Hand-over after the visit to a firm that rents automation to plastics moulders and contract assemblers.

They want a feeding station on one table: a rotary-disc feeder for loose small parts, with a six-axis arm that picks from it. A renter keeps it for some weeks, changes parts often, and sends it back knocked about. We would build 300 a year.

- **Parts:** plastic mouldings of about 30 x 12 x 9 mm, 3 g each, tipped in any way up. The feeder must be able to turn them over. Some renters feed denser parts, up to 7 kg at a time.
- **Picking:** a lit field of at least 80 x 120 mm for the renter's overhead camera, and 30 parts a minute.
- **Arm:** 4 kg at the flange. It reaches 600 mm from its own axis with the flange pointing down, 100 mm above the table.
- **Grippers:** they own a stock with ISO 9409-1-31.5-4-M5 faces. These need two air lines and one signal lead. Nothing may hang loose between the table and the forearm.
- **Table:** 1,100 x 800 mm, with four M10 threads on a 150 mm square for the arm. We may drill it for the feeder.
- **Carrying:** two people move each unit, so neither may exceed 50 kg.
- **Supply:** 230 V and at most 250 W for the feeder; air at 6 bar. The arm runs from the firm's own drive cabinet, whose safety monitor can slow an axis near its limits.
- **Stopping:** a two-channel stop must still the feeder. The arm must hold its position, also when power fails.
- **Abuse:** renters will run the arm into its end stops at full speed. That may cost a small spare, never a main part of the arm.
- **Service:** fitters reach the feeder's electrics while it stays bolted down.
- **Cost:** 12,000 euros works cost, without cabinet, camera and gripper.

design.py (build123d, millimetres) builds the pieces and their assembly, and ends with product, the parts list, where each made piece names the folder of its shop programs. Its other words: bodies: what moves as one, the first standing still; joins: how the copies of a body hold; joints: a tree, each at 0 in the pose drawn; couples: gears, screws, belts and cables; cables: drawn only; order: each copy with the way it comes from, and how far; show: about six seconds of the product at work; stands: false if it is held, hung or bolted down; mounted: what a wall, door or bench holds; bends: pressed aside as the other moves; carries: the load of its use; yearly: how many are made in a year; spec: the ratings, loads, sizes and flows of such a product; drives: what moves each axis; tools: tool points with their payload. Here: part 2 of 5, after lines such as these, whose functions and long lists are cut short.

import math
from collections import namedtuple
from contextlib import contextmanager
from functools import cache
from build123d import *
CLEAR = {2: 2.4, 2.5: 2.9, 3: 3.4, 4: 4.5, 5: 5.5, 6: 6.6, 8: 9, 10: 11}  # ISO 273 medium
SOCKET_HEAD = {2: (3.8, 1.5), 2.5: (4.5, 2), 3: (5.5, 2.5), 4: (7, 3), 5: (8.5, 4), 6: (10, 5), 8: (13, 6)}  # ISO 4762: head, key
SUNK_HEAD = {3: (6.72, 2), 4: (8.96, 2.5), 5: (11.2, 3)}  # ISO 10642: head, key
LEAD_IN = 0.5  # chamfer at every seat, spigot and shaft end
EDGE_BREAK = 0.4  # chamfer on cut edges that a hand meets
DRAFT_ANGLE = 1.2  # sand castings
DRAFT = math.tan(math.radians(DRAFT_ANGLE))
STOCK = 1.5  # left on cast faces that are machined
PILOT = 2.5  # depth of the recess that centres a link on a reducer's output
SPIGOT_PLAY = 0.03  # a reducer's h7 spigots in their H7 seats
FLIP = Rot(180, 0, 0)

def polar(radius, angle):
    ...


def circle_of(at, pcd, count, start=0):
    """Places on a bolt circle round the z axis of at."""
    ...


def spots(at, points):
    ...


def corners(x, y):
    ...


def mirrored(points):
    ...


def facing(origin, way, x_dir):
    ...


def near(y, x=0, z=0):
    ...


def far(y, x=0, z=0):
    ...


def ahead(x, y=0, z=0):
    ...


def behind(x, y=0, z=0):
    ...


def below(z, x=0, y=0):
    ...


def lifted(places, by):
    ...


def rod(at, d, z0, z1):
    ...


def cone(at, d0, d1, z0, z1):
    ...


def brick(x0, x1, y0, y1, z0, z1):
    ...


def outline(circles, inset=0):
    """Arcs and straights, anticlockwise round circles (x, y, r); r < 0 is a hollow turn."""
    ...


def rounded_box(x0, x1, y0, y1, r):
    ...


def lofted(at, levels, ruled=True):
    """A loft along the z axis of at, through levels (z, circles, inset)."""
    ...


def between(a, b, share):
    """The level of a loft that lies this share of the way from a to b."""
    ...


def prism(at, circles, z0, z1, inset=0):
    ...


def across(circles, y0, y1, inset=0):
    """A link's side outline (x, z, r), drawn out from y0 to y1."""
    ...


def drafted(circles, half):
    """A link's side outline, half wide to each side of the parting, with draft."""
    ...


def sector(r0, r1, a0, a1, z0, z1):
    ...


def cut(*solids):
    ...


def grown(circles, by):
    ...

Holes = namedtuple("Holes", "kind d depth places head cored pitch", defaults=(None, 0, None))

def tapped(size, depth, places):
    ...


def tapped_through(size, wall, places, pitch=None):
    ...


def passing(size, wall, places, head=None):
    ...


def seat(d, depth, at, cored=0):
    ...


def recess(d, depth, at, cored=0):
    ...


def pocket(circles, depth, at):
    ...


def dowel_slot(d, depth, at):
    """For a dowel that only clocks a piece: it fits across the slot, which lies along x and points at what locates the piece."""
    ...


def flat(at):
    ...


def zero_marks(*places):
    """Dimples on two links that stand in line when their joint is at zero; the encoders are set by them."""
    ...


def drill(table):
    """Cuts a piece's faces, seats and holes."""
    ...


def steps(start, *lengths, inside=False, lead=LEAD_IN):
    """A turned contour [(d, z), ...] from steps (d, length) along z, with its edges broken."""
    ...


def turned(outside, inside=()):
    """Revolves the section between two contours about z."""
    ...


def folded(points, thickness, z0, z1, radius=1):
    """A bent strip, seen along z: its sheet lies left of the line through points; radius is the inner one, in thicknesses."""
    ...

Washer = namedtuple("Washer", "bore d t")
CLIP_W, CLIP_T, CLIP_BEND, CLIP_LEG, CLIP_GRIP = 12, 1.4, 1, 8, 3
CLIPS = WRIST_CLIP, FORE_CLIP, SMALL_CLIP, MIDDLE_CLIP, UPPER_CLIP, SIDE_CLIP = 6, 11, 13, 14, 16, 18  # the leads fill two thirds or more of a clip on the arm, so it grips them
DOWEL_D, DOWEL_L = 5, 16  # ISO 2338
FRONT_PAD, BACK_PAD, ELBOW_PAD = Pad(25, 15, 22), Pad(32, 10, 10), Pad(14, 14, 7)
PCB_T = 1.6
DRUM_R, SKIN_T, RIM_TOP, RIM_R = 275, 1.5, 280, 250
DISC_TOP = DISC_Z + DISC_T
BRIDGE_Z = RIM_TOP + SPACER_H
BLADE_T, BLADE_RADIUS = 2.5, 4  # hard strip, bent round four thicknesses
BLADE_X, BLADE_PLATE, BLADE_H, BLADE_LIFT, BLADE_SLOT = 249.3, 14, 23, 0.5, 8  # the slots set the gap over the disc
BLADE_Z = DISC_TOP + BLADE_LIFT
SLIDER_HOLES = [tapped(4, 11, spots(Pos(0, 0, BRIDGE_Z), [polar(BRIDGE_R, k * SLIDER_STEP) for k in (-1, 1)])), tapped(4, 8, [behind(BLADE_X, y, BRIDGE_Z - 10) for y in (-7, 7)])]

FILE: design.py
# A blade trails from its plate, the way the disc moves on, and leads the parts in from the rim: the front one to the striker, the other to the window.
BLADE_KNEE, BLADE_TOP, BLADE_L, BLADE_BEND = -BLADE_PLATE - 5, BRIDGE_Z - 1, 72, 42
BLADE_TIP = Pos(BLADE_X, BLADE_KNEE, BLADE_Z) * Rot(0, 0, 90 - BLADE_BEND) * Pos(-BLADE_L, 0)  # x runs back along the blade
BLADE_LINE = [tuple(BLADE_TIP.position)[:2], (BLADE_X, BLADE_KNEE), (BLADE_X, BLADE_PLATE)]
TIP_L, TIP_RISE, TIP_CORNER = 60, 1, 4  # the lower edge rises toward the tip, over the wave that the striker makes in the disc
TIP_CUTS = [[(0, 0), (TIP_L, 0), (0, TIP_RISE)], [(0, BLADE_H), (0, BLADE_H - TIP_CORNER), (TIP_CORNER, BLADE_H)]]


def make_blade():
    with BuildPart() as blade:
        add(folded(BLADE_LINE, BLADE_T, BLADE_Z, BLADE_TOP, BLADE_RADIUS))
        cut(brick(0, DRUM_R, -DRUM_R, -BLADE_PLATE, BLADE_Z + BLADE_H, BRIDGE_Z))
        with BuildSketch(Plane(BLADE_TIP * near(0))) as tip:
            for points in TIP_CUTS:
                Polygon(*points, align=None)
        extrude(tip.sketch, amount=2 * BLADE_T, both=True, mode=Mode.SUBTRACT)
        with BuildSketch(*[Plane(at) for at in SLIDER_HOLES[1].places]) as slots:
            SlotCenterToCenter(BLADE_SLOT, CLEAR[4], rotation=90)
        extrude(slots.sketch, amount=BLADE_T, mode=Mode.SUBTRACT)
    return blade.part


# ---------------------------------------------------------------- the parts being fed
PART_L, PART_W, PART_H = 30, 12, 9
PARTS_STANDING = [(-198, 54), (-153, 93), (-138, 116), (-13, 195), (55, 175), (108, 85), (119, 24), (180, 64), (0, -160)]
PARTS_LYING = [(-181, 126), (-172, 48), (-136, 58), (-98, 117), (-96, 77), (-54, 226), (-68, 176), (-40, 192), (19, 182), (69, 154), (152, 122), (210, 95), (213, 68), (95, 40), (146, 40),
               (143, 6), (179, -5), (83, -37), (145, -52), (49, -66), (90, -101), (-27, -68), (20, -115), (-72, -96), (-115, -107), (-61, -150), (-104, 2), (-98, -45)]
PARTS = [Pos(x, y, DISC_TOP + PART_L / 2) * Rot(0, 90, 0) * Rot(25, 0, 0) for x, y in PARTS_STANDING] + [Pos(x, y, DISC_TOP + PART_H / 2) * Rot(0, 0, 15) for x, y in PARTS_LYING]


def make_workpiece():
    with BuildPart() as workpiece:
        Box(PART_L, PART_W, PART_H)
    return workpiece.part


# ================================================================ ARM
# Each link is drawn with x along it and y along its hinge; "near" is the side of the belts, "far" that of the cables.
ARM_AT, BASE_HEADING = (-193, 446), -62
J2_X, J2_Z, UPPER_L, FORE_L, FLANGE_X = 100, 280, 300, 295, 76
HEADING, UPPER_RISE, FORE_RISE, FORE_ROLL, TOOL_RISE = -32, 120, 5, -4, -22
BASE = Pos(*ARM_AT) * Rot(0, 0, BASE_HEADING)
SHOULDER = Pos(*ARM_AT) * Rot(0, 0, HEADING)
UPPER = SHOULDER * Pos(J2_X, 0, J2_Z) * Rot(0, -UPPER_RISE, 0)
ELBOW = UPPER * Pos(UPPER_L, 0, 0) * Rot(0, UPPER_RISE - FORE_RISE, 0)
FORE = ELBOW * Rot(FORE_ROLL, 0, 0)
WRIST = FORE * Pos(FORE_L, 0, 0) * Rot(0, FORE_RISE - TOOL_RISE, 0)
WALL = 6  # of the castings
COVER_WALL = 2.5

# ---------------------------------------------------------------- reducers
# All are ordered with an output spigot that stands 3 proud, and those of J1 to J5 with a dowel hole in it.
# Hollow strain wave units: the flange's lower face lies on z = 0, the output looks up, the input down.
Reducer = namedtuple("Reducer", "od flange pcd screws size body depth out length bore shaft out_d out_pcd out_screws out_size in_d in_pcd pin")
SIZE_25 = Reducer(115, 9, 102, 12, 4, 90, 27.5, 21, 55.5, 29, 35, 76, 57, 12, 4, 42, 35.5, 4)
SIZE_20 = Reducer(95, 8, 84, 12, 3, 74, 25.5, 19, 51.5, 21, 26, 62, 46, 8, 4, 34, 27.5, 4)
SIZE_17 = Reducer(84, 7, 74, 12, 3, 64, 28.5, 20, 56.5, 19, 24, 54, 40, 12, 3, 32, 25.5, 3)
PIN_L = 8  # the dowel that clocks a link on its output lies half in each


def input_end(r):
    return r.out + 1 - r.length


def flange_circle(r, at=Pos()):
    return circle_of(at, r.pcd, r.screws, 180 / r.screws)


def output_circle(r, at):
    return circle_of(at, r.out_pcd, r.out_screws, 180 / r.out_screws)


def output_pin(r, at):
    return at * Pos(r.out_pcd / 2, 0)


def on_output(r, hub, web, cored=0, slotted=False):
    """A link's pilot, screw holes and dowel hole or slot; hub is the face that bears on the output."""
    dowel = dowel_slot(r.pin, PIN_L / 2 + 1, output_pin(r, hub)) if slotted else Holes("ream", r.pin, web + 1, [output_pin(r, hub)])
    return [seat(r.out_d, PILOT, hub * Pos(0, 0, PILOT), cored), passing(r.out_size, web, output_circle(r, hub)), dowel]


def input_circle(r, at):
    return circle_of(at, r.in_pcd, 6)


@cache
def make_reducer_housing(r):
    spigot, top = r.body - SPIGOT_PLAY, r.out - PILOT - 0.5
    with BuildPart() as housing:
        turned(steps(-r.depth, (spigot, r.depth), (r.od, r.flange), (spigot, top - r.flange)), [(r.shaft + 0.9, -r.depth), (r.shaft + 0.9, 2), (r.out_d + 0.9, 2), (r.out_d + 0.9, top)])
        cut(*[rod(at, r.size + 0.5, 0, r.flange) for at in flange_circle(r)])
    return housing.part


@cache
def make_reducer_output(r):
    with BuildPart() as output:
        turned(steps(2.3, (r.out_d - SPIGOT_PLAY, r.out - 2.3), lead=0.2), [(r.shaft + 0.9, 2.3), (r.shaft + 0.9, r.out)])
        cut(*[rod(at, r.out_size, -2 * r.out_size, 0) for at in output_circle(r, Pos(0, 0, r.out))], rod(output_pin(r, Pos(0, 0, r.out)), r.pin, -PIN_L / 2, 0))
    return output.part


@cache
def make_reducer_input(r):
    stub = -r.depth - 0.4 - input_end(r)
    with BuildPart() as shaft:
        turned(steps(input_end(r), (r.in_d, stub), (r.shaft, r.length - stub)), [(r.bore, input_end(r)), (r.bore, r.out + 1)])
        cut(*[rod(at, 3, -4.8, 0) for at in input_circle(r, below(input_end(r)))])
    return shaft.part


# Short strain wave units with their own crossed rollers and input bearings: the flange's input face lies on z = 0.
Short = namedtuple("Short", "od flats flange pcd screws size body out out_d out_pcd out_screws out_size stub pin")
SIZE_14 = Short(66, 53, 3, 59, 4, 3, 52, 21, 36, 24, 6, 3, 8, 3)
SIZE_11 = Short(54, 54, 3, 48, 6, 2.5, 42, 18, 26, 13.5, 6, 3, 9, 0)
STUB_D, STUB_FLAT = 6, 2.5


def short_circle(s, at=Pos()):
    return circle_of(at, s.pcd, s.screws, 180 / s.screws)


def short_flange(s, grow=0):
    """The square flange of size 14."""
    corner = math.sqrt((s.od / 2 - 6) ** 2 - (s.flats / 2 - 6) ** 2)
    half = [(s.flats / 2 - 6, corner), (corner, s.flats / 2 - 6)]
    return [(*tuple((Rot(0, 0, 90 * k) * Pos(x, y)).position)[:2], 6 + grow) for k in range(4) for x, y in half]


@cache
def make_short_housing(s):
    rim, spigot, top = s.od - SPIGOT_PLAY, s.body - SPIGOT_PLAY, s.out - PILOT - 0.5
    with BuildPart() as housing:
        turned([(rim, 0), (rim, s.flange), (spigot, s.flange), (spigot, top - 0.5), (spigot - 1, top)], [(STUB_D + 0.4, 0), (STUB_D + 0.4, 3), (s.out_d + 0.6, 3), (s.out_d + 0.6, top)])
        Box(s.flats + 0.01, s.flats + 0.01, 2 * s.out, mode=Mode.INTERSECT)
        cut(*[rod(at, CLEAR[s.size], 0, s.flange) for at in short_circle(s)])
    return housing.part


@cache
def make_short_output(s):
    with BuildPart() as output:
        turned(steps(3.3, (s.out_d - SPIGOT_PLAY, s.out - 3.3), lead=0.2))
        cut(rod(Pos(), s.out_d - 1.5, 3.3, 10), *[rod(at, s.out_size, -2 * s.out_size, 0) for at in output_circle(s, Pos(0, 0, s.out))])
        if s.pin:
            cut(rod(output_pin(s, Pos(0, 0, s.out)), s.pin, -PIN_L / 2, 0))
    return output.part


@cache
def make_short_input(s):
    with BuildPart() as shaft:
        turned([(STUB_D - 1, -s.stub), (STUB_D, 0.5 - s.stub), (STUB_D, 3.3), (s.out_d - 2, 3.3), (s.out_d - 2, 9.7)])
        cut(brick(STUB_FLAT, STUB_D, -STUB_D, STUB_D, -s.stub, -1))
    return shaft.part


# ---------------------------------------------------------------- servo motors
# The mounting face lies on z = 0, the shaft points up, the sockets look along +x.
Frame = namedtuple("Frame", "w corner flange pilot pcd size screws shaft reach key brake encoder socket")
FRAME_80 = Frame(80, 8, 7, 70, 90, 5, 4, 14, 30, 5, 24, 20, 10)  # the flat kind, short enough to stand in the base with its brake
FRAME_60 = Frame(60, 7.5, 7, 50, 70, 5, 4, 14, 30, 5, 35, 22, 10)
FRAME_40 = Frame(40, 3, 5, 30, 46, 4, 2, 8, 25, 3, 28, 19, 8)  # its plugs pass through the sleeve of J4
Servo = namedtuple("Servo", "frame stack")  # each has a spring-applied brake
J1_SERVO, J2_SERVO, J3_SERVO = Servo(FRAME_80, 54), Servo(FRAME_60, 63), Servo(FRAME_60, 46)
J4_SERVO, J5_SERVO = Servo(FRAME_40, 48), Servo(FRAME_40, 35)
SERVO_PILOT = 2.5


def servo_circle(f, at=Pos()):
    return circle_of(at, f.pcd, f.screws, 45)


def servo_length(s):
    return s.stack + s.frame.brake + s.frame.encoder


def servo_sockets(s):
    """Power with brake, and encoder."""
    return [ahead(s.frame.w / 2 - 1, k * s.frame.w / 6, s.frame.encoder / 2 - servo_length(s)) for k in (-1, 1)]


def servo_body(f, z0, z1):
    with BuildSketch(Plane.XY.offset(z0)) as section:
        Rectangle(f.w, f.w)
        Rectangle(f.pcd - SOCKET_HEAD[f.size][0] - 1, f.pcd - SOCKET_HEAD[f.size][0] - 1, rotation=45, mode=Mode.INTERSECT)
    extrude(section.sketch, amount=z1 - z0)


@cache
def make_servo_stator(s):
    f = s.frame
    with BuildPart() as stator:
        servo_body(f, -s.stack, -f.flange)
        add([prism(Pos(), rounded_box(-f.w / 2, f.w / 2, -f.w / 2, f.w / 2, f.corner), -f.flange, 0), rod(Pos(), f.pilot, 0, SERVO_PILOT)])
        cut(rod(Pos(), f.shaft + 0.2, -s.stack, SERVO_PILOT), rod(Pos(), f.w / 2 + 1, 4 - s.stack, -f.flange - 4), *[rod(at, CLEAR[f.size], -f.flange, 0) for at in servo_circle(f)])
    return stator.part


@cache
def make_servo_rotor(s):
    f = s.frame
    with BuildPart() as rotor:
        turned([(f.shaft, 8 - servo_length(s)), (f.shaft, 4.5 - s.stack), (f.w / 2, 4.5 - s.stack), (f.w / 2, -f.flange - 4.5), (f.shaft, -f.flange - 4.5), (f.shaft, f.reach - LEAD_IN), (f.shaft - 1, f.reach)])
        add(brick(0, f.shaft / 2 + 0.4 * f.key, -f.key / 2, f.key / 2, 5, f.reach - 1))  # DIN 6885 key
    return rotor.part


@cache
def make_servo_brake(f):
    with BuildPart() as brake:
        servo_body(f, -f.brake, 0)
        cut(rod(Pos(), f.shaft + 0.2, -f.brake, 0))
    return brake.part


@cache
def make_servo_encoder(f):
    with BuildPart() as cap:
        servo_body(f, -f.encoder, 0)
        cut(brick(f.w / 2 - 10, f.w, -f.w, f.w, -f.encoder, 0), rod(Pos(), f.shaft + 0.2, 7 - f.encoder, 0))
        add([brick(f.w / 2 - 10, f.w / 2 - 1, y - f.socket / 2, y + f.socket / 2, -(f.encoder + f.socket) / 2, (f.socket - f.encoder) / 2) for y in (-f.w / 6, f.w / 6)])  # keyed sockets
    return cap.part


def servo_parts(s, at):
    """Where the brake and the encoder sit."""
    return at * Pos(0, 0, -s.stack), at * Pos(0, 0, s.frame.encoder - servo_length(s))


# ---------------------------------------------------------------- belts and pulleys
# HTD, ISO 13050. land: the pitch line above a pulley's rim. A groove has its diameter sunk below the rim, and flares into round tips whose centres lie aside.
# A belt's tooth is round, so high, and has a fillet at its root.
Tooth = namedtuple("Tooth", "pitch land back groove sunk tip aside high round root")
HTD_5M, HTD_3M = Tooth(5, 0.572, 1.168, 3.2, 0.6, 0.48, 2.12, 2.06, 1.49, 0.43), Tooth(3, 0.381, 0.799, 1.9, 0.35, 0.3, 1.28, 1.17, 0.86, 0.27)
Belt = namedtuple("Belt", "tooth teeth width driven driving")
J1_BELT, J2_BELT, J3_BELT = Belt(HTD_5M, 60, 9, 32, 32), Belt(HTD_5M, 100, 9, 32, 32), Belt(HTD_5M, 105, 9, 32, 32)
J4_BELT, J5_BELT = Belt(HTD_3M, 80, 9, 44, 30), Belt(HTD_3M, 116, 6, 30, 20)
PULLEY_W, PULLEY_NEST, PULLEY_WEB = 12, 5, 4
WRIST_PULLEY_W = 7


def pitch_r(tooth, teeth):
    return teeth * tooth.pitch / math.tau


def centres(b):
    """The distance between the axes that the belt's length gives."""
    r1, r2 = pitch_r(b.tooth, b.driven), pitch_r(b.tooth, b.driving)
    c = b.teeth * b.tooth.pitch / 2
    for _ in range(20):
        a = math.asin((r1 - r2) / c)
        c = (b.teeth * b.tooth.pitch - r1 * (math.pi + 2 * a) - r2 * (math.pi - 2 * a)) / (2 * math.cos(a))
    return c


@cache
def make_belt(b):
    """The driven pulley turns about the origin, the motor's lies along +x."""
    t, c = b.tooth, centres(b)
    r1, r2 = pitch_r(t, b.driven), pitch_r(t, b.driving)
    a = math.asin((r1 - r2) / c)
    wrap, run, half = r1 * (math.pi / 2 + a), c * math.cos(a), b.teeth * t.pitch / 2

    def point(s, h):  # s along the pitch line from behind the driven pulley, h outside it
        if s < 0 or s > half:
            x, y = point(-s if s < 0 else 2 * half - s, h)
            return x, -y
        if s < wrap:
            return -(r1 + h) * math.cos(s / r1), (r1 + h) * math.sin(s / r1)
        if s < wrap + run:
            return (r1 + h) * math.sin(a) + (s - wrap) * math.cos(a), (r1 + h) * math.cos(a) - (s - wrap) * math.sin(a)
        return c + (r2 + h) * math.cos((half - s) / r2), (r2 + h) * math.sin((half - s) / r2)

    def corner(k, along, deep):
        return point(k * t.pitch + along, 0.03 - t.land - deep)

    foot, sag = t.round + t.root, t.root * (1 - math.sqrt(0.5))
    flank = [(foot, 0), (t.round + sag, sag), (t.round, t.root)]
    with BuildPart() as belt:
        add(prism(Pos(), [(c, 0, r2 + t.back), (0, 0, r1 + t.back)], -b.width / 2, b.width / 2))
        with BuildSketch() as inside:
            edges = []
            for k in range(b.teeth):
                p = [corner(k, *spot) for spot in (*[(-along, deep) for along, deep in flank], (0, t.high), *flank[::-1])]
                edges += [*[Edge.make_three_point_arc(*p[j : j + 3]) for j in (0, 2, 4)], Edge.make_line(p[-1], corner(k + 1, -foot, 0))]
            add(Face(Wire(edges)))
        extrude(inside.sketch, amount=b.width, both=True, mode=Mode.SUBTRACT)
    return belt.part


def grooves(tooth, teeth, at=Pos()):
    return circle_of(at, 2 * (pitch_r(tooth, teeth) - tooth.land - tooth.sunk), teeth)


def tooth_circles(tooth, teeth):
    """A pulley's outline: tip, groove and tip, for each tooth."""
    rim = pitch_r(tooth, teeth) - tooth.land
    aside = math.degrees(math.asin(tooth.aside / (rim - tooth.tip)))
    one = [(rim - tooth.tip, -aside, tooth.tip), (rim - tooth.sunk, 0, -tooth.groove / 2), (rim - tooth.tip, aside, tooth.tip)]
    return [(*polar(radius, 360 * k / teeth + angle), r) for k in range(teeth) for radius, angle, r in one]


def toothed(tooth, teeth, z0, z1):
    add(prism(Pos(), tooth_circles(tooth, teeth), z0, z1))


def pulley_holes(r):
    """The web bears on the reducer's input end at z = 0."""
    top, bottom = Pos(0, 0, PULLEY_NEST), below(PULLEY_NEST - PULLEY_W)
    return [seat(r.in_d, PULLEY_NEST, top), recess(r.bore, PULLEY_WEB + 1, Pos()), passing(3, PULLEY_WEB, input_circle(r, Pos())), recess(r.in_d, PULLEY_W - PULLEY_NEST - PULLEY_WEB, bottom)]


def reducer_pulley(r, b):
    with BuildPart() as pulley:
        toothed(b.tooth, b.driven, PULLEY_NEST - PULLEY_W, PULLEY_NEST)
        drill(pulley_holes(r))
    return pulley.part


def make_reducer_pulley_25():
    return reducer_pulley(SIZE_25, J1_BELT)


def make_reducer_pulley_20():
    return reducer_pulley(SIZE_20, J3_BELT)


def make_reducer_pulley_17():
    return reducer_pulley(SIZE_17, J4_BELT)


WRIST_PULLEY_R = pitch_r(HTD_3M, J5_BELT.driven) - HTD_3M.land
WRIST_PULLEY_HOLES = [Holes("ream", STUB_D, WRIST_PULLEY_W, [Pos(0, 0, WRIST_PULLEY_W / 2)]), tapped_through(3, WRIST_PULLEY_R - STUB_D / 2, [ahead(WRIST_PULLEY_R)])]


def make_wrist_pulley():
    with BuildPart() as pulley:
        toothed(HTD_3M, J5_BELT.driven, -WRIST_PULLEY_W / 2, WRIST_PULLEY_W / 2)
        drill(WRIST_PULLEY_HOLES)
    return pulley.part


# Bought motor pulleys, keyed, with a set screw over the key; z = 0 is the middle of the teeth, the hub lies below.
Pinion = namedtuple("Pinion", "belt frame face rim rim_d hub hub_d screw")
PINION_5M, PINION_J4, PINION_J5 = Pinion(J1_BELT, FRAME_60, 11, 1, 55, 8, 33, 4), Pinion(J4_BELT, FRAME_40, 10.4, 1.2, 32, 7.5, 20, 4), Pinion(J5_BELT, FRAME_40, 7.5, 1, 23, 6, 16, 3)


def pinion_screw(p, out):
    return ahead(out, 0, -p.face / 2 - p.rim - p.hub / 2)


def key_top(f):
    return f.shaft / 2 + 0.4 * f.key


@cache
def make_motor_pulley(p):
    low, high = -p.face / 2 - p.rim, p.face / 2 + p.rim
    with BuildPart() as pulley:
        toothed(p.belt.tooth, p.belt.driving, -p.face / 2, p.face / 2)
        add([rod(Pos(), p.rim_d, low, low + p.rim), rod(Pos(), p.rim_d, high - p.rim, high), rod(Pos(), p.hub_d, low - p.hub, low)])
        cut(rod(Pos(), p.frame.shaft, low - p.hub, high), brick(0, key_top(p.frame) + 0.2, -p.frame.key / 2, p.frame.key / 2, low - p.hub, high))
        cut(rod(pinion_screw(p, 0), p.screw, 0, p.hub_d))
    return pulley.part


# A belt drive: the reducer, the belt's middle (x toward the motor, z along the motor's shaft), the motor and its pulley.
Drive = namedtuple("Drive", "unit belt plate motor rotor pinion")


def belt_drive(unit, low, belt, stand, hub_out=False, turn=0):
    """unit: the reducer's place, x toward the motor; low: the belt's middle on its z; stand: the motor's face on its z."""
    way = Pos() if stand < low else FLIP
    motor = unit * Pos(centres(belt), 0, stand) * way
    rotor = motor * Rot(0, 0, 180 / belt.driving * (belt.teeth % 2))
    return Drive(unit, unit * Pos(0, 0, low), motor, motor * Rot(0, 0, turn), rotor, rotor * Pos(0, 0, abs(stand - low)) * (FLIP if hub_out else Pos()))


def belt_level(r):
    return input_end(r) + PULLEY_NEST - PULLEY_W / 2


PINION_OUT = FRAME_60.reach - PINION_5M.face / 2 - PINION_5M.rim  # from a large motor's face to its belt
MOTOR_TRAVEL = 4
# A motor's plate slides on its slots to tension the belt.
Mount = namedtuple("Mount", "frame plan thick slots size")


def plate_plan(corner, r, slots):
    (x, y), *_ = slots
    half = [(corner, corner, r), (x + MOTOR_TRAVEL / 2, y, r), (-x - MOTOR_TRAVEL / 2, y, r), (-corner, corner, r)]
    return [*half, *[(-x, -y, r) for x, y, r in half]]


MOTOR_SLOTS, BASE_MOTOR_SLOTS = corners(8, 36), corners(8, 46)
MOUNT_60 = Mount(FRAME_60, plate_plan(24.7, 5.5, MOTOR_SLOTS), 5, MOTOR_SLOTS, 4)
MOUNT_80 = Mount(FRAME_80, plate_plan(33, 7, BASE_MOTOR_SLOTS), 5, BASE_MOTOR_SLOTS, 4)
MOUNT_40 = Mount(FRAME_40, rounded_box(-22, 22, -35, 35, 6), 4, corners(7, 30), 3)
MOTOR_WINDOW = rounded_box(-33, 33, -31, 31, 8)


def mount_holes(m):
    return [tapped_through(m.frame.size, m.thick, servo_circle(m.frame, Pos(0, 0, m.thick)))]


def slotted_plate(m):
    with BuildPart() as plate:
        with BuildSketch():
            add(Face(outline(m.plan)))
            Circle(m.frame.pilot / 2 + 0.1, mode=Mode.SUBTRACT)
            with Locations(*m.slots):
                SlotCenterToCenter(MOTOR_TRAVEL, CLEAR[m.size], mode=Mode.SUBTRACT)
        extrude(amount=m.thick)
        drill(mount_holes(m))
    return plate.part


def make_base_motor_plate():
    return slotted_plate(MOUNT_80)


def make_motor_plate():
    return slotted_plate(MOUNT_60)


def make_small_motor_plate():
    return slotted_plate(MOUNT_40)


# ---------------------------------------------------------------- support bearings and their hollow stubs
Support = namedtuple("Support", "bore od width pilot flange flange_t pcd size way")
BIG_SUPPORT, SMALL_SUPPORT = Support(60, 78, 10, 65, 84, 5, 74, 4, 52), Support(30, 42, 7, 33, 49, 3, 41, 3, 22)
STUB_REACH = 10  # from a stub's flange to its bearing
JOURNAL_PLAY, SEAT_PLAY = 0.02, 0.03  # g6 and G7: no fit pinches the thin rings; the outer one, which turns against the load, is set in retaining compound, and the stub slides in by hand
STUB_PLAY, STUB_FLOAT = 0.15, 0.3  # the bearing centres its stub before the screws are tightened, and the reducer alone locates the link


@cache
def make_bearing_ring(s, outer):  # the row of balls is drawn as a ridge on the inner ring, in a groove of the outer one
    gap, land, row = (s.od - s.bore) * 0.03, s.pilot + 1, s.width / 2
    ridge = steps(0, (land, row / 2), (land + 2 * gap, row), (land, row / 2), lead=0.1)
    groove = steps(0, (land + gap, row / 2 - 0.1), (land + 3 * gap, row + 0.2), (land + gap, row / 2 - 0.1), inside=True, lead=0.1)
    with BuildPart() as ring:
        turned(*((steps(0, (s.od, s.width), lead=0.3), groove) if outer else (ridge, steps(0, (s.bore, s.width), inside=True, lead=0.3))))
    return ring.part


def stub_contours(s):
    """The flange bears on z = 0."""
    low = -STUB_REACH - s.width
    return steps(low, (s.bore - JOURNAL_PLAY, s.width + STUB_FLOAT), (s.pilot - STUB_PLAY, STUB_REACH - STUB_FLOAT), (s.flange, s.flange_t)), steps(low, (s.way, s.flange_t - low), inside=True, lead=1)


def stub_holes(s):
    return [passing(s.size, s.flange_t, circle_of(Pos(0, 0, s.flange_t), s.pcd, 4, 45))]


def hollow_stub(s):
    with BuildPart() as stub:
        turned(*stub_contours(s))
        drill(stub_holes(s))
    return stub.part


def make_large_stub():
    return hollow_stub(BIG_SUPPORT)


def make_small_stub():
    return hollow_stub(SMALL_SUPPORT)


def sleeve_contours(r, length):
    """The tube that keeps the cables off a reducer's spinning bore; its collar bears on z = 0."""
    return steps(-length, (r.bore - 2, length - 5), (r.shaft - 1.95, 5), (r.shaft + 3, 2)), steps(-length, (r.bore - 4, length + 2), inside=True, lead=0.3)


J1_SLEEVE, J4_SLEEVE = sleeve_contours(SIZE_25, 72), sleeve_contours(SIZE_17, 73)


def make_j1_sleeve():
    with BuildPart() as sleeve:
        turned(*J1_SLEEVE)
    return sleeve.part


def make_j4_sleeve():
    with BuildPart() as sleeve:
        turned(*J4_SLEEVE)
    return sleeve.part


def motor_seat(drive, depth, wall):
    """The pad for a large motor's plate, depth below the rim, and the window for the motor in the wall under it."""
    rim = drive.plate * Pos(0, 0, depth)
    return [pocket(grown(MOUNT_60.plan, MOTOR_TRAVEL / 2), depth, rim), pocket(MOTOR_WINDOW, depth + wall + 1, rim)]


# ---------------------------------------------------------------- moulded covers
# levels: the outside, from the rim up. screws: each sits on a pillar in a notch, floor above the rim.
Cover = namedtuple("Cover", "levels screws floor size")
COVER_FILLET = 1.5  # inside, at the walls' knee and where the crown meets the walls and the screws' notches


def under_crown(room):
    """A cover's hollow, with its upper edges rounded."""
    return room.fillet(COVER_FILLET, room.faces().sort_by(Axis.Z)[-1].edges())


def round_knee(rim, knee, crown):
    """A loft through three levels that is blended at the middle one."""
    low, high = (between(knee, end, COVER_FILLET / abs(end[0] - knee[0])) for end in (rim, crown))
    blend = lofted(Pos(), [low, between(between(low, high, 0.5), knee, 0.5), high], ruled=False)
    return lofted(Pos(), [rim, low]) + blend + lofted(Pos(), [high, crown])


def cover_outside(c):
    top, notch = c.levels[-1][0], SOCKET_HEAD[c.size][0] + 1.6
    return lofted(Pos(), c.levels).cut(*[cone(at, notch, notch + 1, c.floor, top + 1) for at in spots(Pos(), c.screws)])


def shell_cover(c):
    (_, rim, _), (knee, plan, by), (top, crown, inset) = c.levels
    notch, pillar = SOCKET_HEAD[c.size][0] + 1.6, CLEAR[c.size] + 4
    room = round_knee((-1, rim, COVER_WALL - 0.1), (knee - 1, plan, by + COVER_WALL), (top - COVER_WALL, crown, inset + 1.2))
    with BuildPart() as cover:
        add(cover_outside(c))
        for at in spots(Pos(), c.screws):
            room -= [cone(at, pillar, pillar + 0.5, -2, c.floor), cone(at, notch + 4, notch + 5, c.floor - COVER_WALL, top)]
        cut(under_crown(room))
        cut(*[cone(at, CLEAR[c.size] + 0.3, CLEAR[c.size], 0, c.floor) for at in spots(Pos(), c.screws)])
    return cover.part


def tray(at, circles, screws, depth, wall=4):
    """The cast hollow under a cover: its rim lies on at, with a boss for each screw."""
    hollow = lofted(at, [(-depth, circles, wall + 0.5), (4, circles, wall)])
    return hollow.cut(*[cone(spot, 12, 11, -depth - 1, 5) for spot in spots(at, screws)])


# ---------------------------------------------------------------- base
J1_SEAT, BASE_TOP, BASE_R, BASE_TAIL, BASE_BOX, BOX_TOP = 151, 156, 78, -170, 65, 144
FOOT_T, FOOT_HALF, FOOT_BOLTS, FLOOR_T = 16, 90, 75, 2  # four M10 on a 150 square
J1 = belt_drive(Pos(0, 0, J1_SEAT) * Rot(0, 0, 180), belt_level(SIZE_25), J1_BELT, belt_level(SIZE_25) - 12.5, hub_out=True, turn=180)
J1_LUGS = J1.plate * below(MOUNT_80.thick)
FOOT = rounded_box(-FOOT_HALF, FOOT_HALF, -FOOT_HALF, FOOT_HALF, 12)
BASE_BOX_PLAN = rounded_box(BASE_TAIL, -20, -BASE_BOX, BASE_BOX, 12)
FLOOR_PLAN = [(0, 0, BASE_R - 3), (-50, BASE_BOX + 8, -11), (BASE_TAIL + 15, BASE_BOX - 14, 11), (BASE_TAIL + 15, 14 - BASE_BOX, 11), (-50, -BASE_BOX - 8, -11)]
FLOOR_SCREWS = mirrored([(50, 48), (BASE_TAIL + 16, BASE_BOX - 12)])
STOP_R, STOP_PIN_D, STOP_PIN_L, STOP_BUSH = 67, 10, 40, Washer(9.6, 14, 10)  # the end stop of J1: a hardened pin in a polyurethane bush, met at 171.1 to either side
STOP_PIN = Pos(STOP_R, 0, BASE_TOP)
TAIL_W, TAIL_H, TAIL_Z, TAIL_T = 100, 120, 72, 3
TAIL = Pos(BASE_TAIL, 0, -STOCK) * Rot(0, DRAFT_ANGLE, 0) * behind(0, 0, TAIL_Z + STOCK)
TAIL_SCREWS, TAIL_WINDOW = corners(TAIL_W / 2 - 5, TAIL_H / 2 - 5), rounded_box(10 - TAIL_W / 2, TAIL_W / 2 - 10, 10 - TAIL_H / 2, TAIL_H / 2 - 10, 7)
HARNESS_X, HARNESS_Z, BOX_WALL = -102, 66, WALL + 0.1  # a clamp on each side wall takes the harness's twist off the sockets
BASE_CLAMPS = [Pos(0, k * BASE_BOX, -STOCK) * Rot(k * DRAFT_ANGLE, 0, 0) * facing((HARNESS_X, 0, HARNESS_Z + STOCK - MIDDLE_CLIP / 2 - CLIP_LEG), (0, k, 0), (-k, 0, 0)) for k in (1, -1)]
CLAMP_SEATS = passing(5, BOX_WALL, BASE_CLAMPS, (12, STOCK))  # spot faces for the heads of the clamps' screws
BASE_MARKS = zero_marks(Pos(0, -70, BASE_TOP))
BASE_HOLES = [
    flat(below(0)),
    pocket(grown(FLOOR_PLAN, 0.3), FLOOR_T, below(0)),
    Holes("drill", CLEAR[10], FOOT_T, spots(below(0), corners(FOOT_BOLTS, FOOT_BOLTS))),
    Holes("ream", 6, FOOT_T + 1, spots(below(0), mirrored([(FOOT_BOLTS + 7, 50)]))),
    tapped(3, 7, spots(below(FLOOR_T), FLOOR_SCREWS)),
    pocket(rounded_box(-24, 24, -54, 54, 11), 3, J1_LUGS * Pos(0, 0, 3)),
    tapped(4, 9, spots(J1_LUGS, BASE_MOTOR_SLOTS)),
    flat(Pos(0, 0, BASE_TOP)),
    recess(SIZE_25.od + 1, BASE_TOP - J1_SEAT, Pos(0, 0, BASE_TOP), SIZE_25.od - 3),
    seat(SIZE_25.body, 14, Pos(0, 0, J1_SEAT), SIZE_25.body - 4),
    tapped(4, 9, flange_circle(SIZE_25, Pos(0, 0, J1_SEAT))),
    Holes("ream", STOP_PIN_D, STOP_PIN_L - STOP_BUSH.t, [STOP_PIN]),
    CLAMP_SEATS,
    tapped_through(4, 8, spots(TAIL, TAIL_SCREWS)),
    BASE_MARKS,
]


@cache
def base_outside():
    with BuildPart() as base:
        add(cone(Pos(), 2 * BASE_R, 2 * (BASE_R - BASE_TOP * DRAFT), -STOCK, BASE_TOP + STOCK))
        add(lofted(Pos(), [(-STOCK, BASE_BOX_PLAN, 0), (BOX_TOP - 5, BASE_BOX_PLAN, (BOX_TOP - 5 + STOCK) * DRAFT), (BOX_TOP, BASE_BOX_PLAN, BOX_TOP * DRAFT + 5)]))
        add(lofted(Pos(), [(-STOCK, FOOT, 0), (FOOT_T - 1.5, FOOT, 0.5), (FOOT_T, FOOT, 2)]))
    return base.part


@cache
def base_room():
    deck = J1_SEAT - 13
    with BuildPart() as room:
        add([cone(Pos(), 2 * (BASE_R - WALL), 2 * (BASE_R - WALL - deck * DRAFT), -4, deck), rod(Pos(), SIZE_25.body - 4, deck, BASE_TOP + 4), rod(Pos(), SIZE_25.od - 3, J1_SEAT + STOCK, BASE_TOP + 4)])
        add(lofted(Pos(), [(-4, BASE_BOX_PLAN, WALL), (BOX_TOP - WALL, BASE_BOX_PLAN, WALL + BOX_TOP * DRAFT)]))
        add(prism(TAIL, TAIL_WINDOW, -10, 2))
        cut(*[prism(J1_LUGS, rounded_box(-15, 15, *y, 3), -13, STOCK) for y in ((41, BASE_R), (-BASE_R, -41))])  # lugs for the motor plate
        cut(rod(STOP_PIN, 20, 3 - STOP_PIN_L, 0))
        cut(*[rod(Pos(*spot), 16, -5, 14) for spot in FLOOR_SCREWS])
    return room.part


def casting(outside, room, table):
    with BuildPart() as link:
        add(outside)
        cut(room)
        drill(table)
    return link.part


def make_arm_base():
    with BuildPart() as base:
        add(casting(base_outside(), base_room(), BASE_HOLES))
        for end in (0, -1):
            chamfer(base.faces().sort_by(Axis.Z)[end].outer_wire().edges(), EDGE_BREAK)
    return base.part


FLOOR_HOLES = [passing(3, FLOOR_T, spots(below(0), FLOOR_SCREWS), (SUNK_HEAD[3][0], 0))]


def make_base_floor():
    with BuildPart() as floor:
        add(prism(Pos(), FLOOR_PLAN, 0, FLOOR_T))
        drill(FLOOR_HOLES)
    return floor.part


# MIL-DTL-26482: shell 24 for the motors and shell 18 for the encoders, so that neither cable fits the other's socket; 17 stay between their coupling rings.
Socket = namedtuple("Socket", "flange pitch body at")
POWER_SOCKET, SIGNAL_SOCKET = SOCKETS = Socket(44.5, 34.9, 38, (-20, -27)), Socket(33, 27, 28, (23, 10))
PLUG_T, PLUG_REAR = 2, 12
TAIL_AIR, TAIL_USER, TAIL_EARTH = [(-28, 39), (0, 39)], (-26, 14), (28, -42)
TAIL_LUG = Pos(*TAIL_EARTH) * Rot(0, 0, 90) * FLIP
ARM_AIR_THREAD, USER_THREAD, USER_PITCH = 12, 10, 0.75

PLUG_SCREWS = [at for s in SOCKETS for at in spots(Pos(*s.at, TAIL_T), corners(s.pitch / 2, s.pitch / 2))]
TAIL_TAPS = [tapped_through(3, TAIL_T, PLUG_SCREWS), tapped_through(USER_THREAD, TAIL_T, [Pos(*TAIL_USER, TAIL_T)], USER_PITCH)]


def make_connector_plate():
    with BuildPart() as plate:
        with BuildSketch():
            RectangleRounded(TAIL_W, TAIL_H, 5)
            for places, d in ((TAIL_SCREWS, CLEAR[4]), *[([s.at], s.body + 0.5) for s in SOCKETS], (TAIL_AIR, ARM_AIR_THREAD + 0.4), ([TAIL_EARTH], CLEAR[5])):
                with Locations(*places):
                    Circle(d / 2, mode=Mode.SUBTRACT)
        extrude(amount=TAIL_T)
        drill(TAIL_TAPS)
    return plate.part


def make_arm_socket(s):
    with BuildPart() as socket:
        turned([(s.body, -PLUG_REAR), (s.body, 14)])
        add(prism(Pos(), rounded_box(-s.flange / 2, s.flange / 2, -s.flange / 2, s.flange / 2, 3), 0, PLUG_T))
        cut(rod(Pos(), s.body - 3, 4, 14), *[rod(at, 3.2, 0, PLUG_T) for at in spots(Pos(), corners(s.pitch / 2, s.pitch / 2))])
        add(brick(-1, 1, s.body / 2 - 3, s.body / 2 - 1, 4, 12))  # key
    return socket.part


def make_user_socket():
    with BuildPart() as socket:
        turned([(USER_THREAD, -7), (USER_THREAD, 0), (13, 0), (13, 3), (8, 3), (8, 12)])
        cut(rod(Pos(), 6, 6, 12))
    return socket.part


# ---------------------------------------------------------------- shoulder
J2_SEAT, J2_TILT = 56, 21.5  # the J2 belt runs back and down
CHEEK = Pos(J2_X, 0, J2_Z) * Rot(0, 180 - J2_TILT, 0)
J2 = belt_drive(CHEEK * far(-J2_SEAT), belt_level(SIZE_25), J2_BELT, belt_level(SIZE_25) + PINION_OUT, turn=180)
CHEEK_IN, CHEEK_FLOOR, CHEEK_RIM, CHEEK_PARTING = 57, 68.5, 80, 61
CHEEK_PLAN = [(0, 0, 70), (92, -94, -60), (170, 0, 50), (92, 94, -60)]
CHEEK_SCREWS = mirrored([(-62, 21), (212, 17)])
SHOULDER_COVER = Cover([(0, CHEEK_PLAN, 0), (16, CHEEK_PLAN, 1), (22, [(0, 0, 65), *CHEEK_PLAN[1:]], 3)], CHEEK_SCREWS, 10, 4)
J1_OUT, SHOULDER_LOW, SHOULDER_FLOOR, BOX_END, BOX_NEAR = J1_SEAT + SIZE_25.out, 167, 180, 56, 65
BOX_PLAN = [(50.5, 170, 4.5), (44, 186, 6), (46, 201, -6), (32, 223, 8), (-46, 260, 8), (-100, 254, 10), (-104, 171.5, 6)]
BOX_ROOM = [(27, 188.5, 7), (26, 217, 8), (-48, 251, 8), (-94, 247, 10), (-96, 189.5, 8)]
BOX_BOLTS, BOX_DOWELS = [(40, 176), (25, 226), (-101, 255), (-100, 177)], [(20, 173.5), (-72, 257)]
HATCH_SLOPE = 26  # parallel to the upper arm at its stop
HATCH = Pos(-4, 0, 247) * Rot(0, HATCH_SLOPE, 0)  # over the screws of J1
HATCH_PLAN, HATCH_WINDOW, HATCH_SCREWS, HATCH_T = rounded_box(-42, 42, -44, 44, 7), rounded_box(-35, 39, -34, 34, 12), corners(20, 39), 2
J1_HUB = below(J1_OUT)
STOP_PLATE_T, STOP_SCREWS = 10, mirrored([(-98.5, 32), (-84, 32)])
# The stop plate's finger is 10 wide between its notches and yields at 59 N m, which brakes J1 with 146, just more than the 130 of its drive.
# It takes up 33 J in 32 degrees of bending, and about 45 J before its tip could slip past the pin; then it is renewed. The stretched arm brings 129 J at full speed, so the cabinet's monitor slows it first.
FINGER_W, FINGER_ROOT, FINGER_NOTCH, STOP_BACK = 10, 94, 4, 120
STOP_SIDE = [(8 - FINGER_ROOT, 0, FINGER_W / 2), (-FINGER_ROOT, FINGER_W / 2 + FINGER_NOTCH, -FINGER_NOTCH), (*STOP_SCREWS[1], 8), (*STOP_SCREWS[0], 8), (8 - STOP_BACK, 14, 8)]
STOP_PLATE = [(4 - STOP_R, 0, 3), *STOP_SIDE, *[(x, -y, r) for x, y, r in STOP_SIDE[::-1]]]
STOP_PLATE_HOLES = [passing(6, STOP_PLATE_T, spots(Pos(0, 0, STOP_PLATE_T), STOP_SCREWS))]
# The upper arm lands with its side walls on two pads at either end of J2
# At 160.3 those on the nose take up 72 J in 11 of stroke. At -65.3 the arm has only 1.5 degrees left before the cheeks, in which those beside the hatch take up 15 J.
FRONT_SLOPE = 72.5
FRONT_STOP = Pos(51.5, 0, 176) * Rot(0, FRONT_SLOPE, 0)
FRONT_PADS, BACK_PADS = [FRONT_STOP * Pos(0, y) * Rot(0, 0, 90) for y in (-40, 40)], spots(HATCH, mirrored([(-27, 50)]))
SHOULDER_MARKS = zero_marks(near(BOX_NEAR, 0, SHOULDER_LOW + 4))
J1_OUTPUT_SCREWS = output_circle(SIZE_25, Pos(0, 0, SHOULDER_FLOOR))
J2_MOTOR_SCREWS = sorted(spots(J2.plate, MOTOR_SLOTS), key=lambda at: at.position.Z)  # the lowest ends in the floor
SHOULDER_HOLES = [
    flat(far(BOX_END)),
    tapped(6, 14, [far(BOX_END, *spot) for spot in BOX_BOLTS]),
    Holes("ream", DOWEL_D, DOWEL_L / 2, [far(BOX_END, *spot) for spot in BOX_DOWELS]),
    recess(SIZE_25.od + 3, 3, CHEEK * far(3 - J2_SEAT), SIZE_25.body - 4),
    seat(SIZE_25.body, CHEEK_FLOOR - J2_SEAT + 1, J2.unit, SIZE_25.body - 4),
    tapped_through(4, CHEEK_FLOOR - J2_SEAT, flange_circle(SIZE_25, J2.unit)),
    flat(near(CHEEK_RIM)),
    *motor_seat(J2, 3, -J2.plate.position.Y - CHEEK_IN),
    tapped(4, 10, J2_MOTOR_SCREWS[:1]),
    tapped_through(4, 10, J2_MOTOR_SCREWS[1:]),
    tapped(4, 12, spots(CHEEK * near(CHEEK_RIM), CHEEK_SCREWS)),
    flat(below(SHOULDER_LOW)),
    recess(SIZE_25.body + 2, J1_OUT - PILOT - SHOULDER_LOW, below(SHOULDER_LOW)),
    *on_output(SIZE_25, J1_HUB, SHOULDER_FLOOR - J1_OUT + STOCK),
    recess(SIZE_25.shaft + 2, 2, below(J1_OUT)),
    seat(SIZE_25.shaft - 2, 9, below(J1_OUT + 2)),
    tapped_through(6, 16, [below(SHOULDER_LOW, *spot) for spot in STOP_SCREWS]),
    pocket(rounded_box(-9, 17, -BOX_END - 20, BOX_END + 10, 10.5), 6, FRONT_STOP * Pos(0, 0, 6)),
    pocket(HATCH_PLAN, 5, HATCH * Pos(0, 0, 5)),
    pocket(rounded_box(-52, -7, -BOX_END, BOX_END + 7, 7), 5, HATCH * Pos(0, 0, 5)),
    pocket(HATCH_WINDOW, 11, HATCH),
    tapped_through(3, 9, spots(HATCH, HATCH_SCREWS)),
    recess(65, 58, Pos(0, 0, SHOULDER_FLOOR + 58), SIZE_25.shaft - 2),
]


@cache
def shoulder_outside():
    long = BOX_END + STOCK + CHEEK_PARTING
    with BuildPart() as shoulder:
        add(lofted(near(0), [(-BOX_END - STOCK, BOX_PLAN, 0), (CHEEK_PARTING, BOX_PLAN, -long * DRAFT), (BOX_NEAR, BOX_PLAN, 0.2 - long * DRAFT)]))
        add(lofted(CHEEK * near(0), [(CHEEK_IN, CHEEK_PLAN, -0.3), (CHEEK_PARTING, CHEEK_PLAN, -0.5), (CHEEK_RIM + STOCK, CHEEK_PLAN, 0)]))
        add(cone(J2.unit, SIZE_25.od + 1.5, SIZE_25.od + 1, -2, STOCK))
    return shoulder.part


@cache
def shoulder_room():
    with BuildPart() as room:
        add(across(BOX_ROOM, -CHEEK_IN, BOX_END + 4))
        cut(*[cone(far(BOX_END, *spot), 17, 18, -20, 5) for spot in BOX_BOLTS], cone(far(BOX_END, *BOX_DOWELS[1]), 14, 15, -14, 5))
        add(tray(CHEEK * near(CHEEK_RIM), CHEEK_PLAN, CHEEK_SCREWS, CHEEK_RIM - CHEEK_FLOOR))
        add([prism(J2.plate, MOTOR_WINDOW, -14, 3, STOCK), rod(J2.unit, SIZE_25.body - 4, -15, 4)])
    return room.part


def make_shoulder():
    return casting(shoulder_outside(), shoulder_room(), [*SHOULDER_HOLES, SHOULDER_MARKS])


def lid(plan, screws, size, thickness):
    with BuildPart() as plate:
        with BuildSketch():
            add(Face(outline(plan)))
            with Locations(*screws):
                Circle(CLEAR[size] / 2, mode=Mode.SUBTRACT)
        extrude(amount=thickness)
    return plate.part


def make_hatch():
    return lid(grown(HATCH_PLAN, -0.5), HATCH_SCREWS, 3, HATCH_T)


def make_stop_plate():
    with BuildPart() as plate:
        add(prism(Pos(), STOP_PLATE, 0, STOP_PLATE_T))
        drill(STOP_PLATE_HOLES)
    return plate.part


def make_shoulder_cover():
    return shell_cover(SHOULDER_COVER)


UPPER_HALF, UPPER_SIDE = 55, 53  # the upper arm's machined bearing boss, and its sides as cast
J2_MARK = 120  # where the zero marks of J2 lie, from the upright arm
J2_STUB = CHEEK * far(UPPER_HALF + STUB_REACH)
SIDE_FLOOR, SIDE_SPOT = UPPER_HALF + STUB_REACH + STOCK, 64
SIDE_PLAN = [(x, max(z, SHOULDER_LOW + r + 0.5), r) for x, z, r in BOX_PLAN]
SIDE_WINDOW = rounded_box(102, 146, -27, 10, 12)  # the harness passes here
CELL_BOARD, CELL_W, CELL_H, CELL_HOLES = CHEEK * far(SIDE_FLOOR - 0.5, 172), 40, 70, [(0, 30), (0, -30)]
CELL_PLUG, CELL_X, HOLDER_PEGS = (-14, -10), 8, 8.5
SIDE_CLAMP = CHEEK * far(SIDE_FLOOR, 60, 3 - SIDE_CLIP / 2 - CLIP_LEG)  # holds the harness
# The first dowel locates the plate; the second only clocks it, in a slot under the cover
DOWEL_WAY = Vector(BOX_DOWELS[0]) - Vector(BOX_DOWELS[1])
SLOT_PLACE = facing(near(-BOX_END, *BOX_DOWELS[1]).position, (0, -1, 0), (DOWEL_WAY.X, 0, DOWEL_WAY.Y))
SIDE_HOLES = [
    flat(near(-BOX_END)),
    Holes("ream", DOWEL_D, SIDE_FLOOR - BOX_END + 1, [near(-BOX_END, *BOX_DOWELS[0])]),
    dowel_slot(DOWEL_D, SIDE_FLOOR - BOX_END + 1, SLOT_PLACE),
    flat(far(CHEEK_RIM)),
    recess(BIG_SUPPORT.flange + 2, 2, J2_STUB * Pos(0, 0, 2), BIG_SUPPORT.pilot - 4),
    seat(BIG_SUPPORT.pilot, 9.5, J2_STUB, BIG_SUPPORT.pilot - 4),
    tapped_through(4, 9, circle_of(J2_STUB, BIG_SUPPORT.pcd, 4, 45)),
    passing(6, SIDE_FLOOR - BOX_END, [far(SIDE_FLOOR, *spot) for spot in BOX_BOLTS], (11, SIDE_FLOOR - SIDE_SPOT)),
    Holes("tap through", 3, SIDE_FLOOR - BOX_END, spots(CELL_BOARD * Pos(0, 0, 0.5), CELL_HOLES), (8, 0.5)),
    tapped(4, 12, spots(CHEEK * far(CHEEK_RIM), CHEEK_SCREWS)),
    tapped_through(5, SIDE_FLOOR - BOX_END, [SIDE_CLAMP]),
    zero_marks(Pos(J2_X, 0, J2_Z) * Rot(0, J2_MARK, 0) * Pos(0, BOX_END + 4, CHEEK_PLAN[0][2] + 0.5)),
]


@cache
def side_plate_outside():
    with BuildPart() as plate:
        add(lofted(near(0), [(-BOX_NEAR, SIDE_PLAN, 0), (STOCK - BOX_END, SIDE_PLAN, -0.3)]))
        add(lofted(CHEEK * far(0), [(BOX_END - STOCK, CHEEK_PLAN, -0.6), (CHEEK_RIM + STOCK, CHEEK_PLAN, 0)]))
    return plate.part


@cache
def side_plate_room():
    with BuildPart() as room:
        add(tray(CHEEK * far(CHEEK_RIM), CHEEK_PLAN, CHEEK_SCREWS, CHEEK_RIM - SIDE_FLOOR))
        add([lofted(CHEEK * far(0), [(BOX_END - 4, SIDE_WINDOW, 0.5), (SIDE_FLOOR + 1, SIDE_WINDOW, 0)]), cone(J2_STUB, BIG_SUPPORT.pilot - 5, BIG_SUPPORT.pilot - 4, -13, 3)])
    return room.part


def make_side_plate():
    return casting(side_plate_outside(), side_plate_room(), SIDE_HOLES)


def make_battery_board():
    with BuildPart() as board:
        with BuildSketch():
            Rectangle(CELL_W, CELL_H)
            with Locations(*CELL_HOLES, *mirrored([(CELL_X, HOLDER_PEGS)])):
                Circle(1.6, mode=Mode.SUBTRACT)
        extrude(amount=PCB_T)
    return board.part


# ---------------------------------------------------------------- upper arm
ELBOW_HALF, FORK_IN, FORK_OUT, FORK_R, LOBE_R, LOBE_FLOOR, LOBE_RIM = 46, 63, 70, 143, 56, 69, 80
HUB_IN, HUB_R, RIB_IN = ELBOW_HALF + 1.5, 53, ELBOW_HALF + 3.5  # the hubs' inner faces are machined; what stays as cast keeps 3.5 or more from the elbow and its bolts
FLARE_FROM, FLARE_TO = 120, 175
UPPER_PLAN = [(0, 0, 66), (72, -62, -3), (190, -33, 30), (UPPER_L, 0, 60)]
LOBE_PLAN = [(UPPER_L, 0, LOBE_R), (127, 7, 49), (127, -7, 49)]
LOBE_SCREWS = mirrored([(UPPER_L + 1, 51.5), (163, 50.5)])
UPPER_COVER = Cover([(0, LOBE_PLAN, 0), (17, LOBE_PLAN, 1.5), (27, [(UPPER_L - 8, 0, 54), *LOBE_PLAN[1:]], 7)], LOBE_SCREWS, 15, 4)
SCOOP, SCOOP_R = Pos(80, 0, -59.5) * Rot(0, -17, 0), 75  # lets the forearm fold close
FOLD, OVERRUN, FOLD_ROOM, FRONT_ROOM, FRONT_HALF = 135.3, 138, 70, 58, 55  # the elbow meets its stops so far to either side of straight; the fork is relieved for the overrun of the forearm and its ports
J2_OUT, J2_WEB, J2_BOSS = J2_SEAT - SIZE_25.out, 28, 90
J2_HUB = near(J2_OUT)
J3 = belt_drive(Pos(UPPER_L, 0) * Rot(0, 180, 0) * far(PILOT - ELBOW_HALF - SIZE_20.out), belt_level(SIZE_20), J3_BELT, belt_level(SIZE_20) + PINION_OUT)
J3_FLANGE, J3_STUB = J3.unit * below(SIZE_20.flange), far(ELBOW_HALF + STUB_REACH, UPPER_L)
J3_SEAT = -J3_FLANGE.position.Y
J3_BOLTS_R, J3_BOLTS_AT, RIB_R = 63.5, (48, 29), 70  # two stop bolts on each side of the elbow meet the pads on the ends of a rib, which take up 12 J in the 3.4 degrees left to the forearm
STOP_COLLAR = Washer(8.4, SOCKET_HEAD[8][0], 5)  # under each bolt's head, so that the two bear on most of a pad's width
BOLT_AND_PAD = math.degrees(math.asin((SOCKET_HEAD[8][0] / 2 + ELBOW_PAD.thick) / J3_BOLTS_R))
RIB_FROM, RIB_TO = J3_BOLTS_AT[0] + FOLD + BOLT_AND_PAD, J3_BOLTS_AT[1] + 360 - FOLD - BOLT_AND_PAD
RIB_ENDS = [Rot(0, 0, a) * Pos(RIB_R - 1 - ELBOW_PAD.long / 2, 0) * Rot(turn, 0, 0) for a, turn in ((RIB_FROM, 90), (RIB_TO, -90))]
J3_PADS = [near(k * (HUB_IN + ELBOW_PAD.wide / 2), UPPER_L) * end for k in (1, -1) for end in RIB_ENDS]
HUB_FACES = Holes("recess", 2 * HUB_R + 3, STOCK, [side(HUB_IN - STOCK, UPPER_L) * FLIP for side in (near, far)])
TIE_X, TIE_Y, TIE_TURN = (134, 267), 74, 20  # three threads in the front of each lobe take the clips of a user's lead
TIE_SPOTS = [*[below(-LOBE_R, x) for x in TIE_X], Pos(UPPER_L, 0) * Rot(0, -TIE_TURN, 0) * below(-LOBE_R)]
J2_GREASE = near(UPPER_SIDE, 85, -43)
UPPER_WINDOW = rounded_box(86, 146, -30, 30, 22)  # the harness passes here
PAD_CORE_FROM, PAD_CORE_TO = 86, 133  # here the root of the near lobe is cored out behind the motor's pad
UPPER_CLAMP = far(LOBE_FLOOR, 175, UPPER_CLIP / 2 + CLIP_LEG) * Rot(0, 0, 180)  # holds the harness
GATE_PAD, GATE_X = 10, -UPPER_PLAN[0][2] - 0.5  # the casting's gate is cut off on this pad
UPPER_HOLES = [
    flat(behind(GATE_X)),
    flat(near(LOBE_RIM)),
    recess(SIZE_25.od + 4, UPPER_HALF - 42, near(UPPER_HALF), SIZE_25.od),
    recess(SIZE_25.body + 4, 42 - J2_OUT - PILOT, near(42), SIZE_25.body),
    *on_output(SIZE_25, J2_HUB, J2_OUT - J2_WEB + STOCK, SIZE_25.shaft + 3, slotted=True),  # the router holds no close position between pilot and dowel
    recess(SIZE_20.od + 1, LOBE_RIM - J3_SEAT, near(LOBE_RIM, UPPER_L), SIZE_20.od - 3),
    seat(SIZE_20.body, J3_SEAT - HUB_IN + 1, J3_FLANGE, SIZE_20.body - 4),
    tapped_through(3, J3_SEAT - HUB_IN, flange_circle(SIZE_20, J3_FLANGE)),
    *motor_seat(J3, LOBE_RIM + J3.plate.position.Y, -J3.plate.position.Y - UPPER_SIDE + WALL),
    tapped_through(4, 8.5, spots(J3.plate, MOTOR_SLOTS)),
    tapped(4, 12, spots(near(LOBE_RIM), LOBE_SCREWS)),
    flat(far(LOBE_RIM)),
    recess(J2_BOSS + 4, STOCK, far(UPPER_HALF + STOCK), BIG_SUPPORT.od - 6),
    seat(BIG_SUPPORT.od + SEAT_PLAY, BIG_SUPPORT.width, far(UPPER_HALF), BIG_SUPPORT.od - 6),
    recess(68, 3, far(3 - J2_WEB), SIZE_25.shaft + 3),
    recess(BIG_SUPPORT.flange + 2, LOBE_FLOOR - ELBOW_HALF - STUB_REACH, far(LOBE_FLOOR, UPPER_L), BIG_SUPPORT.flange - 2),
    seat(BIG_SUPPORT.pilot, 9.5, J3_STUB, BIG_SUPPORT.pilot - 4),
    tapped_through(4, 8.5, circle_of(J3_STUB, BIG_SUPPORT.pcd, 4, 45)),
    tapped(4, 12, spots(far(LOBE_RIM), LOBE_SCREWS)),
    tapped_through(5, LOBE_FLOOR - FORK_IN, [UPPER_CLAMP]),
    tapped(4, 5, [at * Pos(0, y) for at in TIE_SPOTS for y in (-TIE_Y, TIE_Y)]),
    tapped_through(4, WALL, [J2_GREASE]),
    zero_marks(Rot(0, 90 + J2_MARK, 0) * Pos(0, UPPER_SIDE - 4, UPPER_PLAN[0][2] - 1), ahead(UPPER_L + HUB_R, -HUB_IN - 3.5)),
]


@cache
def upper_arm_outside():
    with BuildPart() as arm:
        add(drafted(UPPER_PLAN, FORK_OUT + 1))
        with BuildSketch() as plan:
            half = [(-80, UPPER_SIDE), (FLARE_FROM, UPPER_SIDE), (FLARE_TO, FORK_OUT), (UPPER_L + 80, FORK_OUT)]
            Polygon(*[(x, -y) for x, y in half], *half[::-1], align=None)
        extrude(amount=80, both=True, mode=Mode.INTERSECT)
        add(lofted(near(0), [(-LOBE_RIM - STOCK, LOBE_PLAN, 0), (-50, LOBE_PLAN, -0.7), (50, LOBE_PLAN, -0.7), (LOBE_RIM + STOCK, LOBE_PLAN, 0)]))
        add(cone(far(0), J2_BOSS + 1, J2_BOSS, UPPER_SIDE - 1, UPPER_HALF + STOCK))
        add(drafted(rounded_box(GATE_X - STOCK, GATE_X + 5, -GATE_PAD, GATE_PAD, 1), GATE_PAD))
    return arm.part


def fork_gap(wall=0):
    """Room for the elbow, and for the forearm folded forward and back."""
    body, covers = [brick(FORK_R - 30, UPPER_L, -half, half, 0, high + wall) for half, high in ((UPPER_SIDE, FOLD_ROOM), (FORK_IN - 2, FOLD_ROOM - 22))]
    back = Pos(UPPER_L, 0) * Rot(0, -OVERRUN, 0) * (body + covers)
    lips = Pos(UPPER_L, 0) * Rot(0, OVERRUN, 0) * brick(FORK_R - 30, UPPER_L, -FRONT_HALF, FRONT_HALF, -FRONT_ROOM - wall, 0)
    return rod(near(0, UPPER_L), 2 * (FORK_R + wall), -FORK_IN, FORK_IN), rod(SCOOP * ahead(0, 0, -SCOOP_R), 2 * (SCOOP_R + wall), -30, 130), back, lips


@cache
def upper_arm_room():
    with BuildPart() as trunk:
        add(across([(0, 0, 60), (72, -62, -9), (170, 0, 56)], WALL - UPPER_SIDE, UPPER_SIDE - WALL))
        for solid in (*fork_gap(5), rod(near(0), 140, J2_WEB - STOCK, 70), rod(far(0), 94, 41, 70)):
            cut(solid)
        add([rod(near(0), SIZE_25.od, 42 + STOCK, 60), rod(near(0), SIZE_25.body, J2_OUT + PILOT + STOCK, 50), rod(near(0), SIZE_25.shaft + 3, 20, 40), rod(far(0), BIG_SUPPORT.od - 6, 35, 60)])
        add([prism(J3.plate, MOTOR_WINDOW, -30, 8, STOCK), across(UPPER_WINDOW, 40, 75)])
        add(across(LOBE_PLAN, WALL - LOBE_FLOOR, -40, WALL) & brick(PAD_CORE_FROM, PAD_CORE_TO, -LOBE_RIM, 0, -LOBE_R, LOBE_R))
    with BuildPart() as gap:
        elbow, forward, back, lips = fork_gap()
        add([elbow, back, lips])
        add(forward & brick(0, UPPER_L, -FORK_IN, FORK_IN, -120, 0))
        cut(*[rod(side(0, UPPER_L), 2 * HUB_R, HUB_IN - STOCK, 70) for side in (near, far)])
        cut(*[near(0, UPPER_L) * sector(HUB_R - 2, RIB_R, RIB_FROM, RIB_TO, *y) for y in ((RIB_IN, 70), (-70, -RIB_IN))])
        add([rod(near(0, UPPER_L), SIZE_20.body - 4, 40, 75), rod(near(0, UPPER_L), SIZE_20.od - 3, J3_SEAT + STOCK, 75)])
        add([rod(J3_STUB, BIG_SUPPORT.pilot - 4, -15, 19), rod(J3_STUB, BIG_SUPPORT.flange - 2, STOCK, 19)])
    with BuildPart() as room:
        bosses = [at.position for at in lifted(TIE_SPOTS, -5)]
        belt_side, cable_side = [tray(side(LOBE_RIM), LOBE_PLAN, [*LOBE_SCREWS, *[(x, k * z) for x, _, z in bosses]], LOBE_RIM - LOBE_FLOOR) for side, k in ((near, 1), (far, -1))]
        add(belt_side - prism(J3.plate, grown(MOUNT_60.plan, 1), -8, STOCK))
        add([cable_side, trunk.part, gap.part])
    return room.part


def make_upper_arm():
    return casting(upper_arm_outside(), upper_arm_room(), [*UPPER_HOLES, HUB_FACES])


def make_upper_cover():
    return shell_cover(UPPER_COVER)


# ---------------------------------------------------------------- elbow
ELBOW_REAR, ELBOW_FRONT, ELBOW_LOW, ELBOW_TOP, ELBOW_EDGE = -123, 66, -68, 60, 6
ELBOW_PLAN = [(ELBOW_FRONT - 7, ELBOW_LOW + 6, 8), (ELBOW_FRONT - 7, ELBOW_TOP - 8, 8), (-70, ELBOW_TOP - 25, 25), (ELBOW_REAR + 8, 23, 10), (ELBOW_REAR + 8, ELBOW_LOW + 8, 10)]
J4_SEAT, J3_WEB, BRACKET_T, ELBOW_WALL = 58, 36, 3, 5
J3_HUB = near(ELBOW_HALF - PILOT)
J4 = belt_drive(facing((J4_SEAT, 0, 0), (1, 0, 0), (0, 0, -1)), belt_level(SIZE_17), J4_BELT, belt_level(SIZE_17) - 18.5, turn=180)
J4_MOTOR_X, J4_MOTOR_Z = J4.motor.position.X, J4.motor.position.Z
BELLY_WINDOW = rounded_box(-98, 36, -24, 24, 6)
BELLY_PLAN, BELLY_SCREWS = rounded_box(-114, 54, -39, 39, 10), [(x, y) for x in (-80, 40) for y in (-34, 34)]
BELLY_COVER = Cover([(0, BELLY_PLAN, 0), (20, BELLY_PLAN, 1.5), (34, rounded_box(-98, 54, -39, 39, 10), 4)], BELLY_SCREWS, 17, 4)
EAR_SCREWS = [(J4_MOTOR_X - x, y) for x in (9, 19) for y in (-29.5, 29.5)]
REAR = behind(ELBOW_REAR, 0, -21)  # a driver reaches the upper screw of the J4 motor through here, to tension its belt
REAR_PLAN, REAR_WINDOW, REAR_SCREWS, REAR_T = rounded_box(-38, 38, -39, 39, 5), rounded_box(-27, 27, -32, 32, 8), corners(32, 34), 2
LAMP, LAMP_THREAD = Pos(-44, 0, ELBOW_TOP), 12
STOP_BOLTS = [side(ELBOW_HALF, *polar(J3_BOLTS_R, a)) for side in (near, far) for a in J3_BOLTS_AT]
ELBOW_CLAMP = far(ELBOW_HALF, -78, 8 + MIDDLE_CLIP / 2 + CLIP_LEG)  # from here the harness runs in a slack loop to J4
J4_MARK_Y = -34
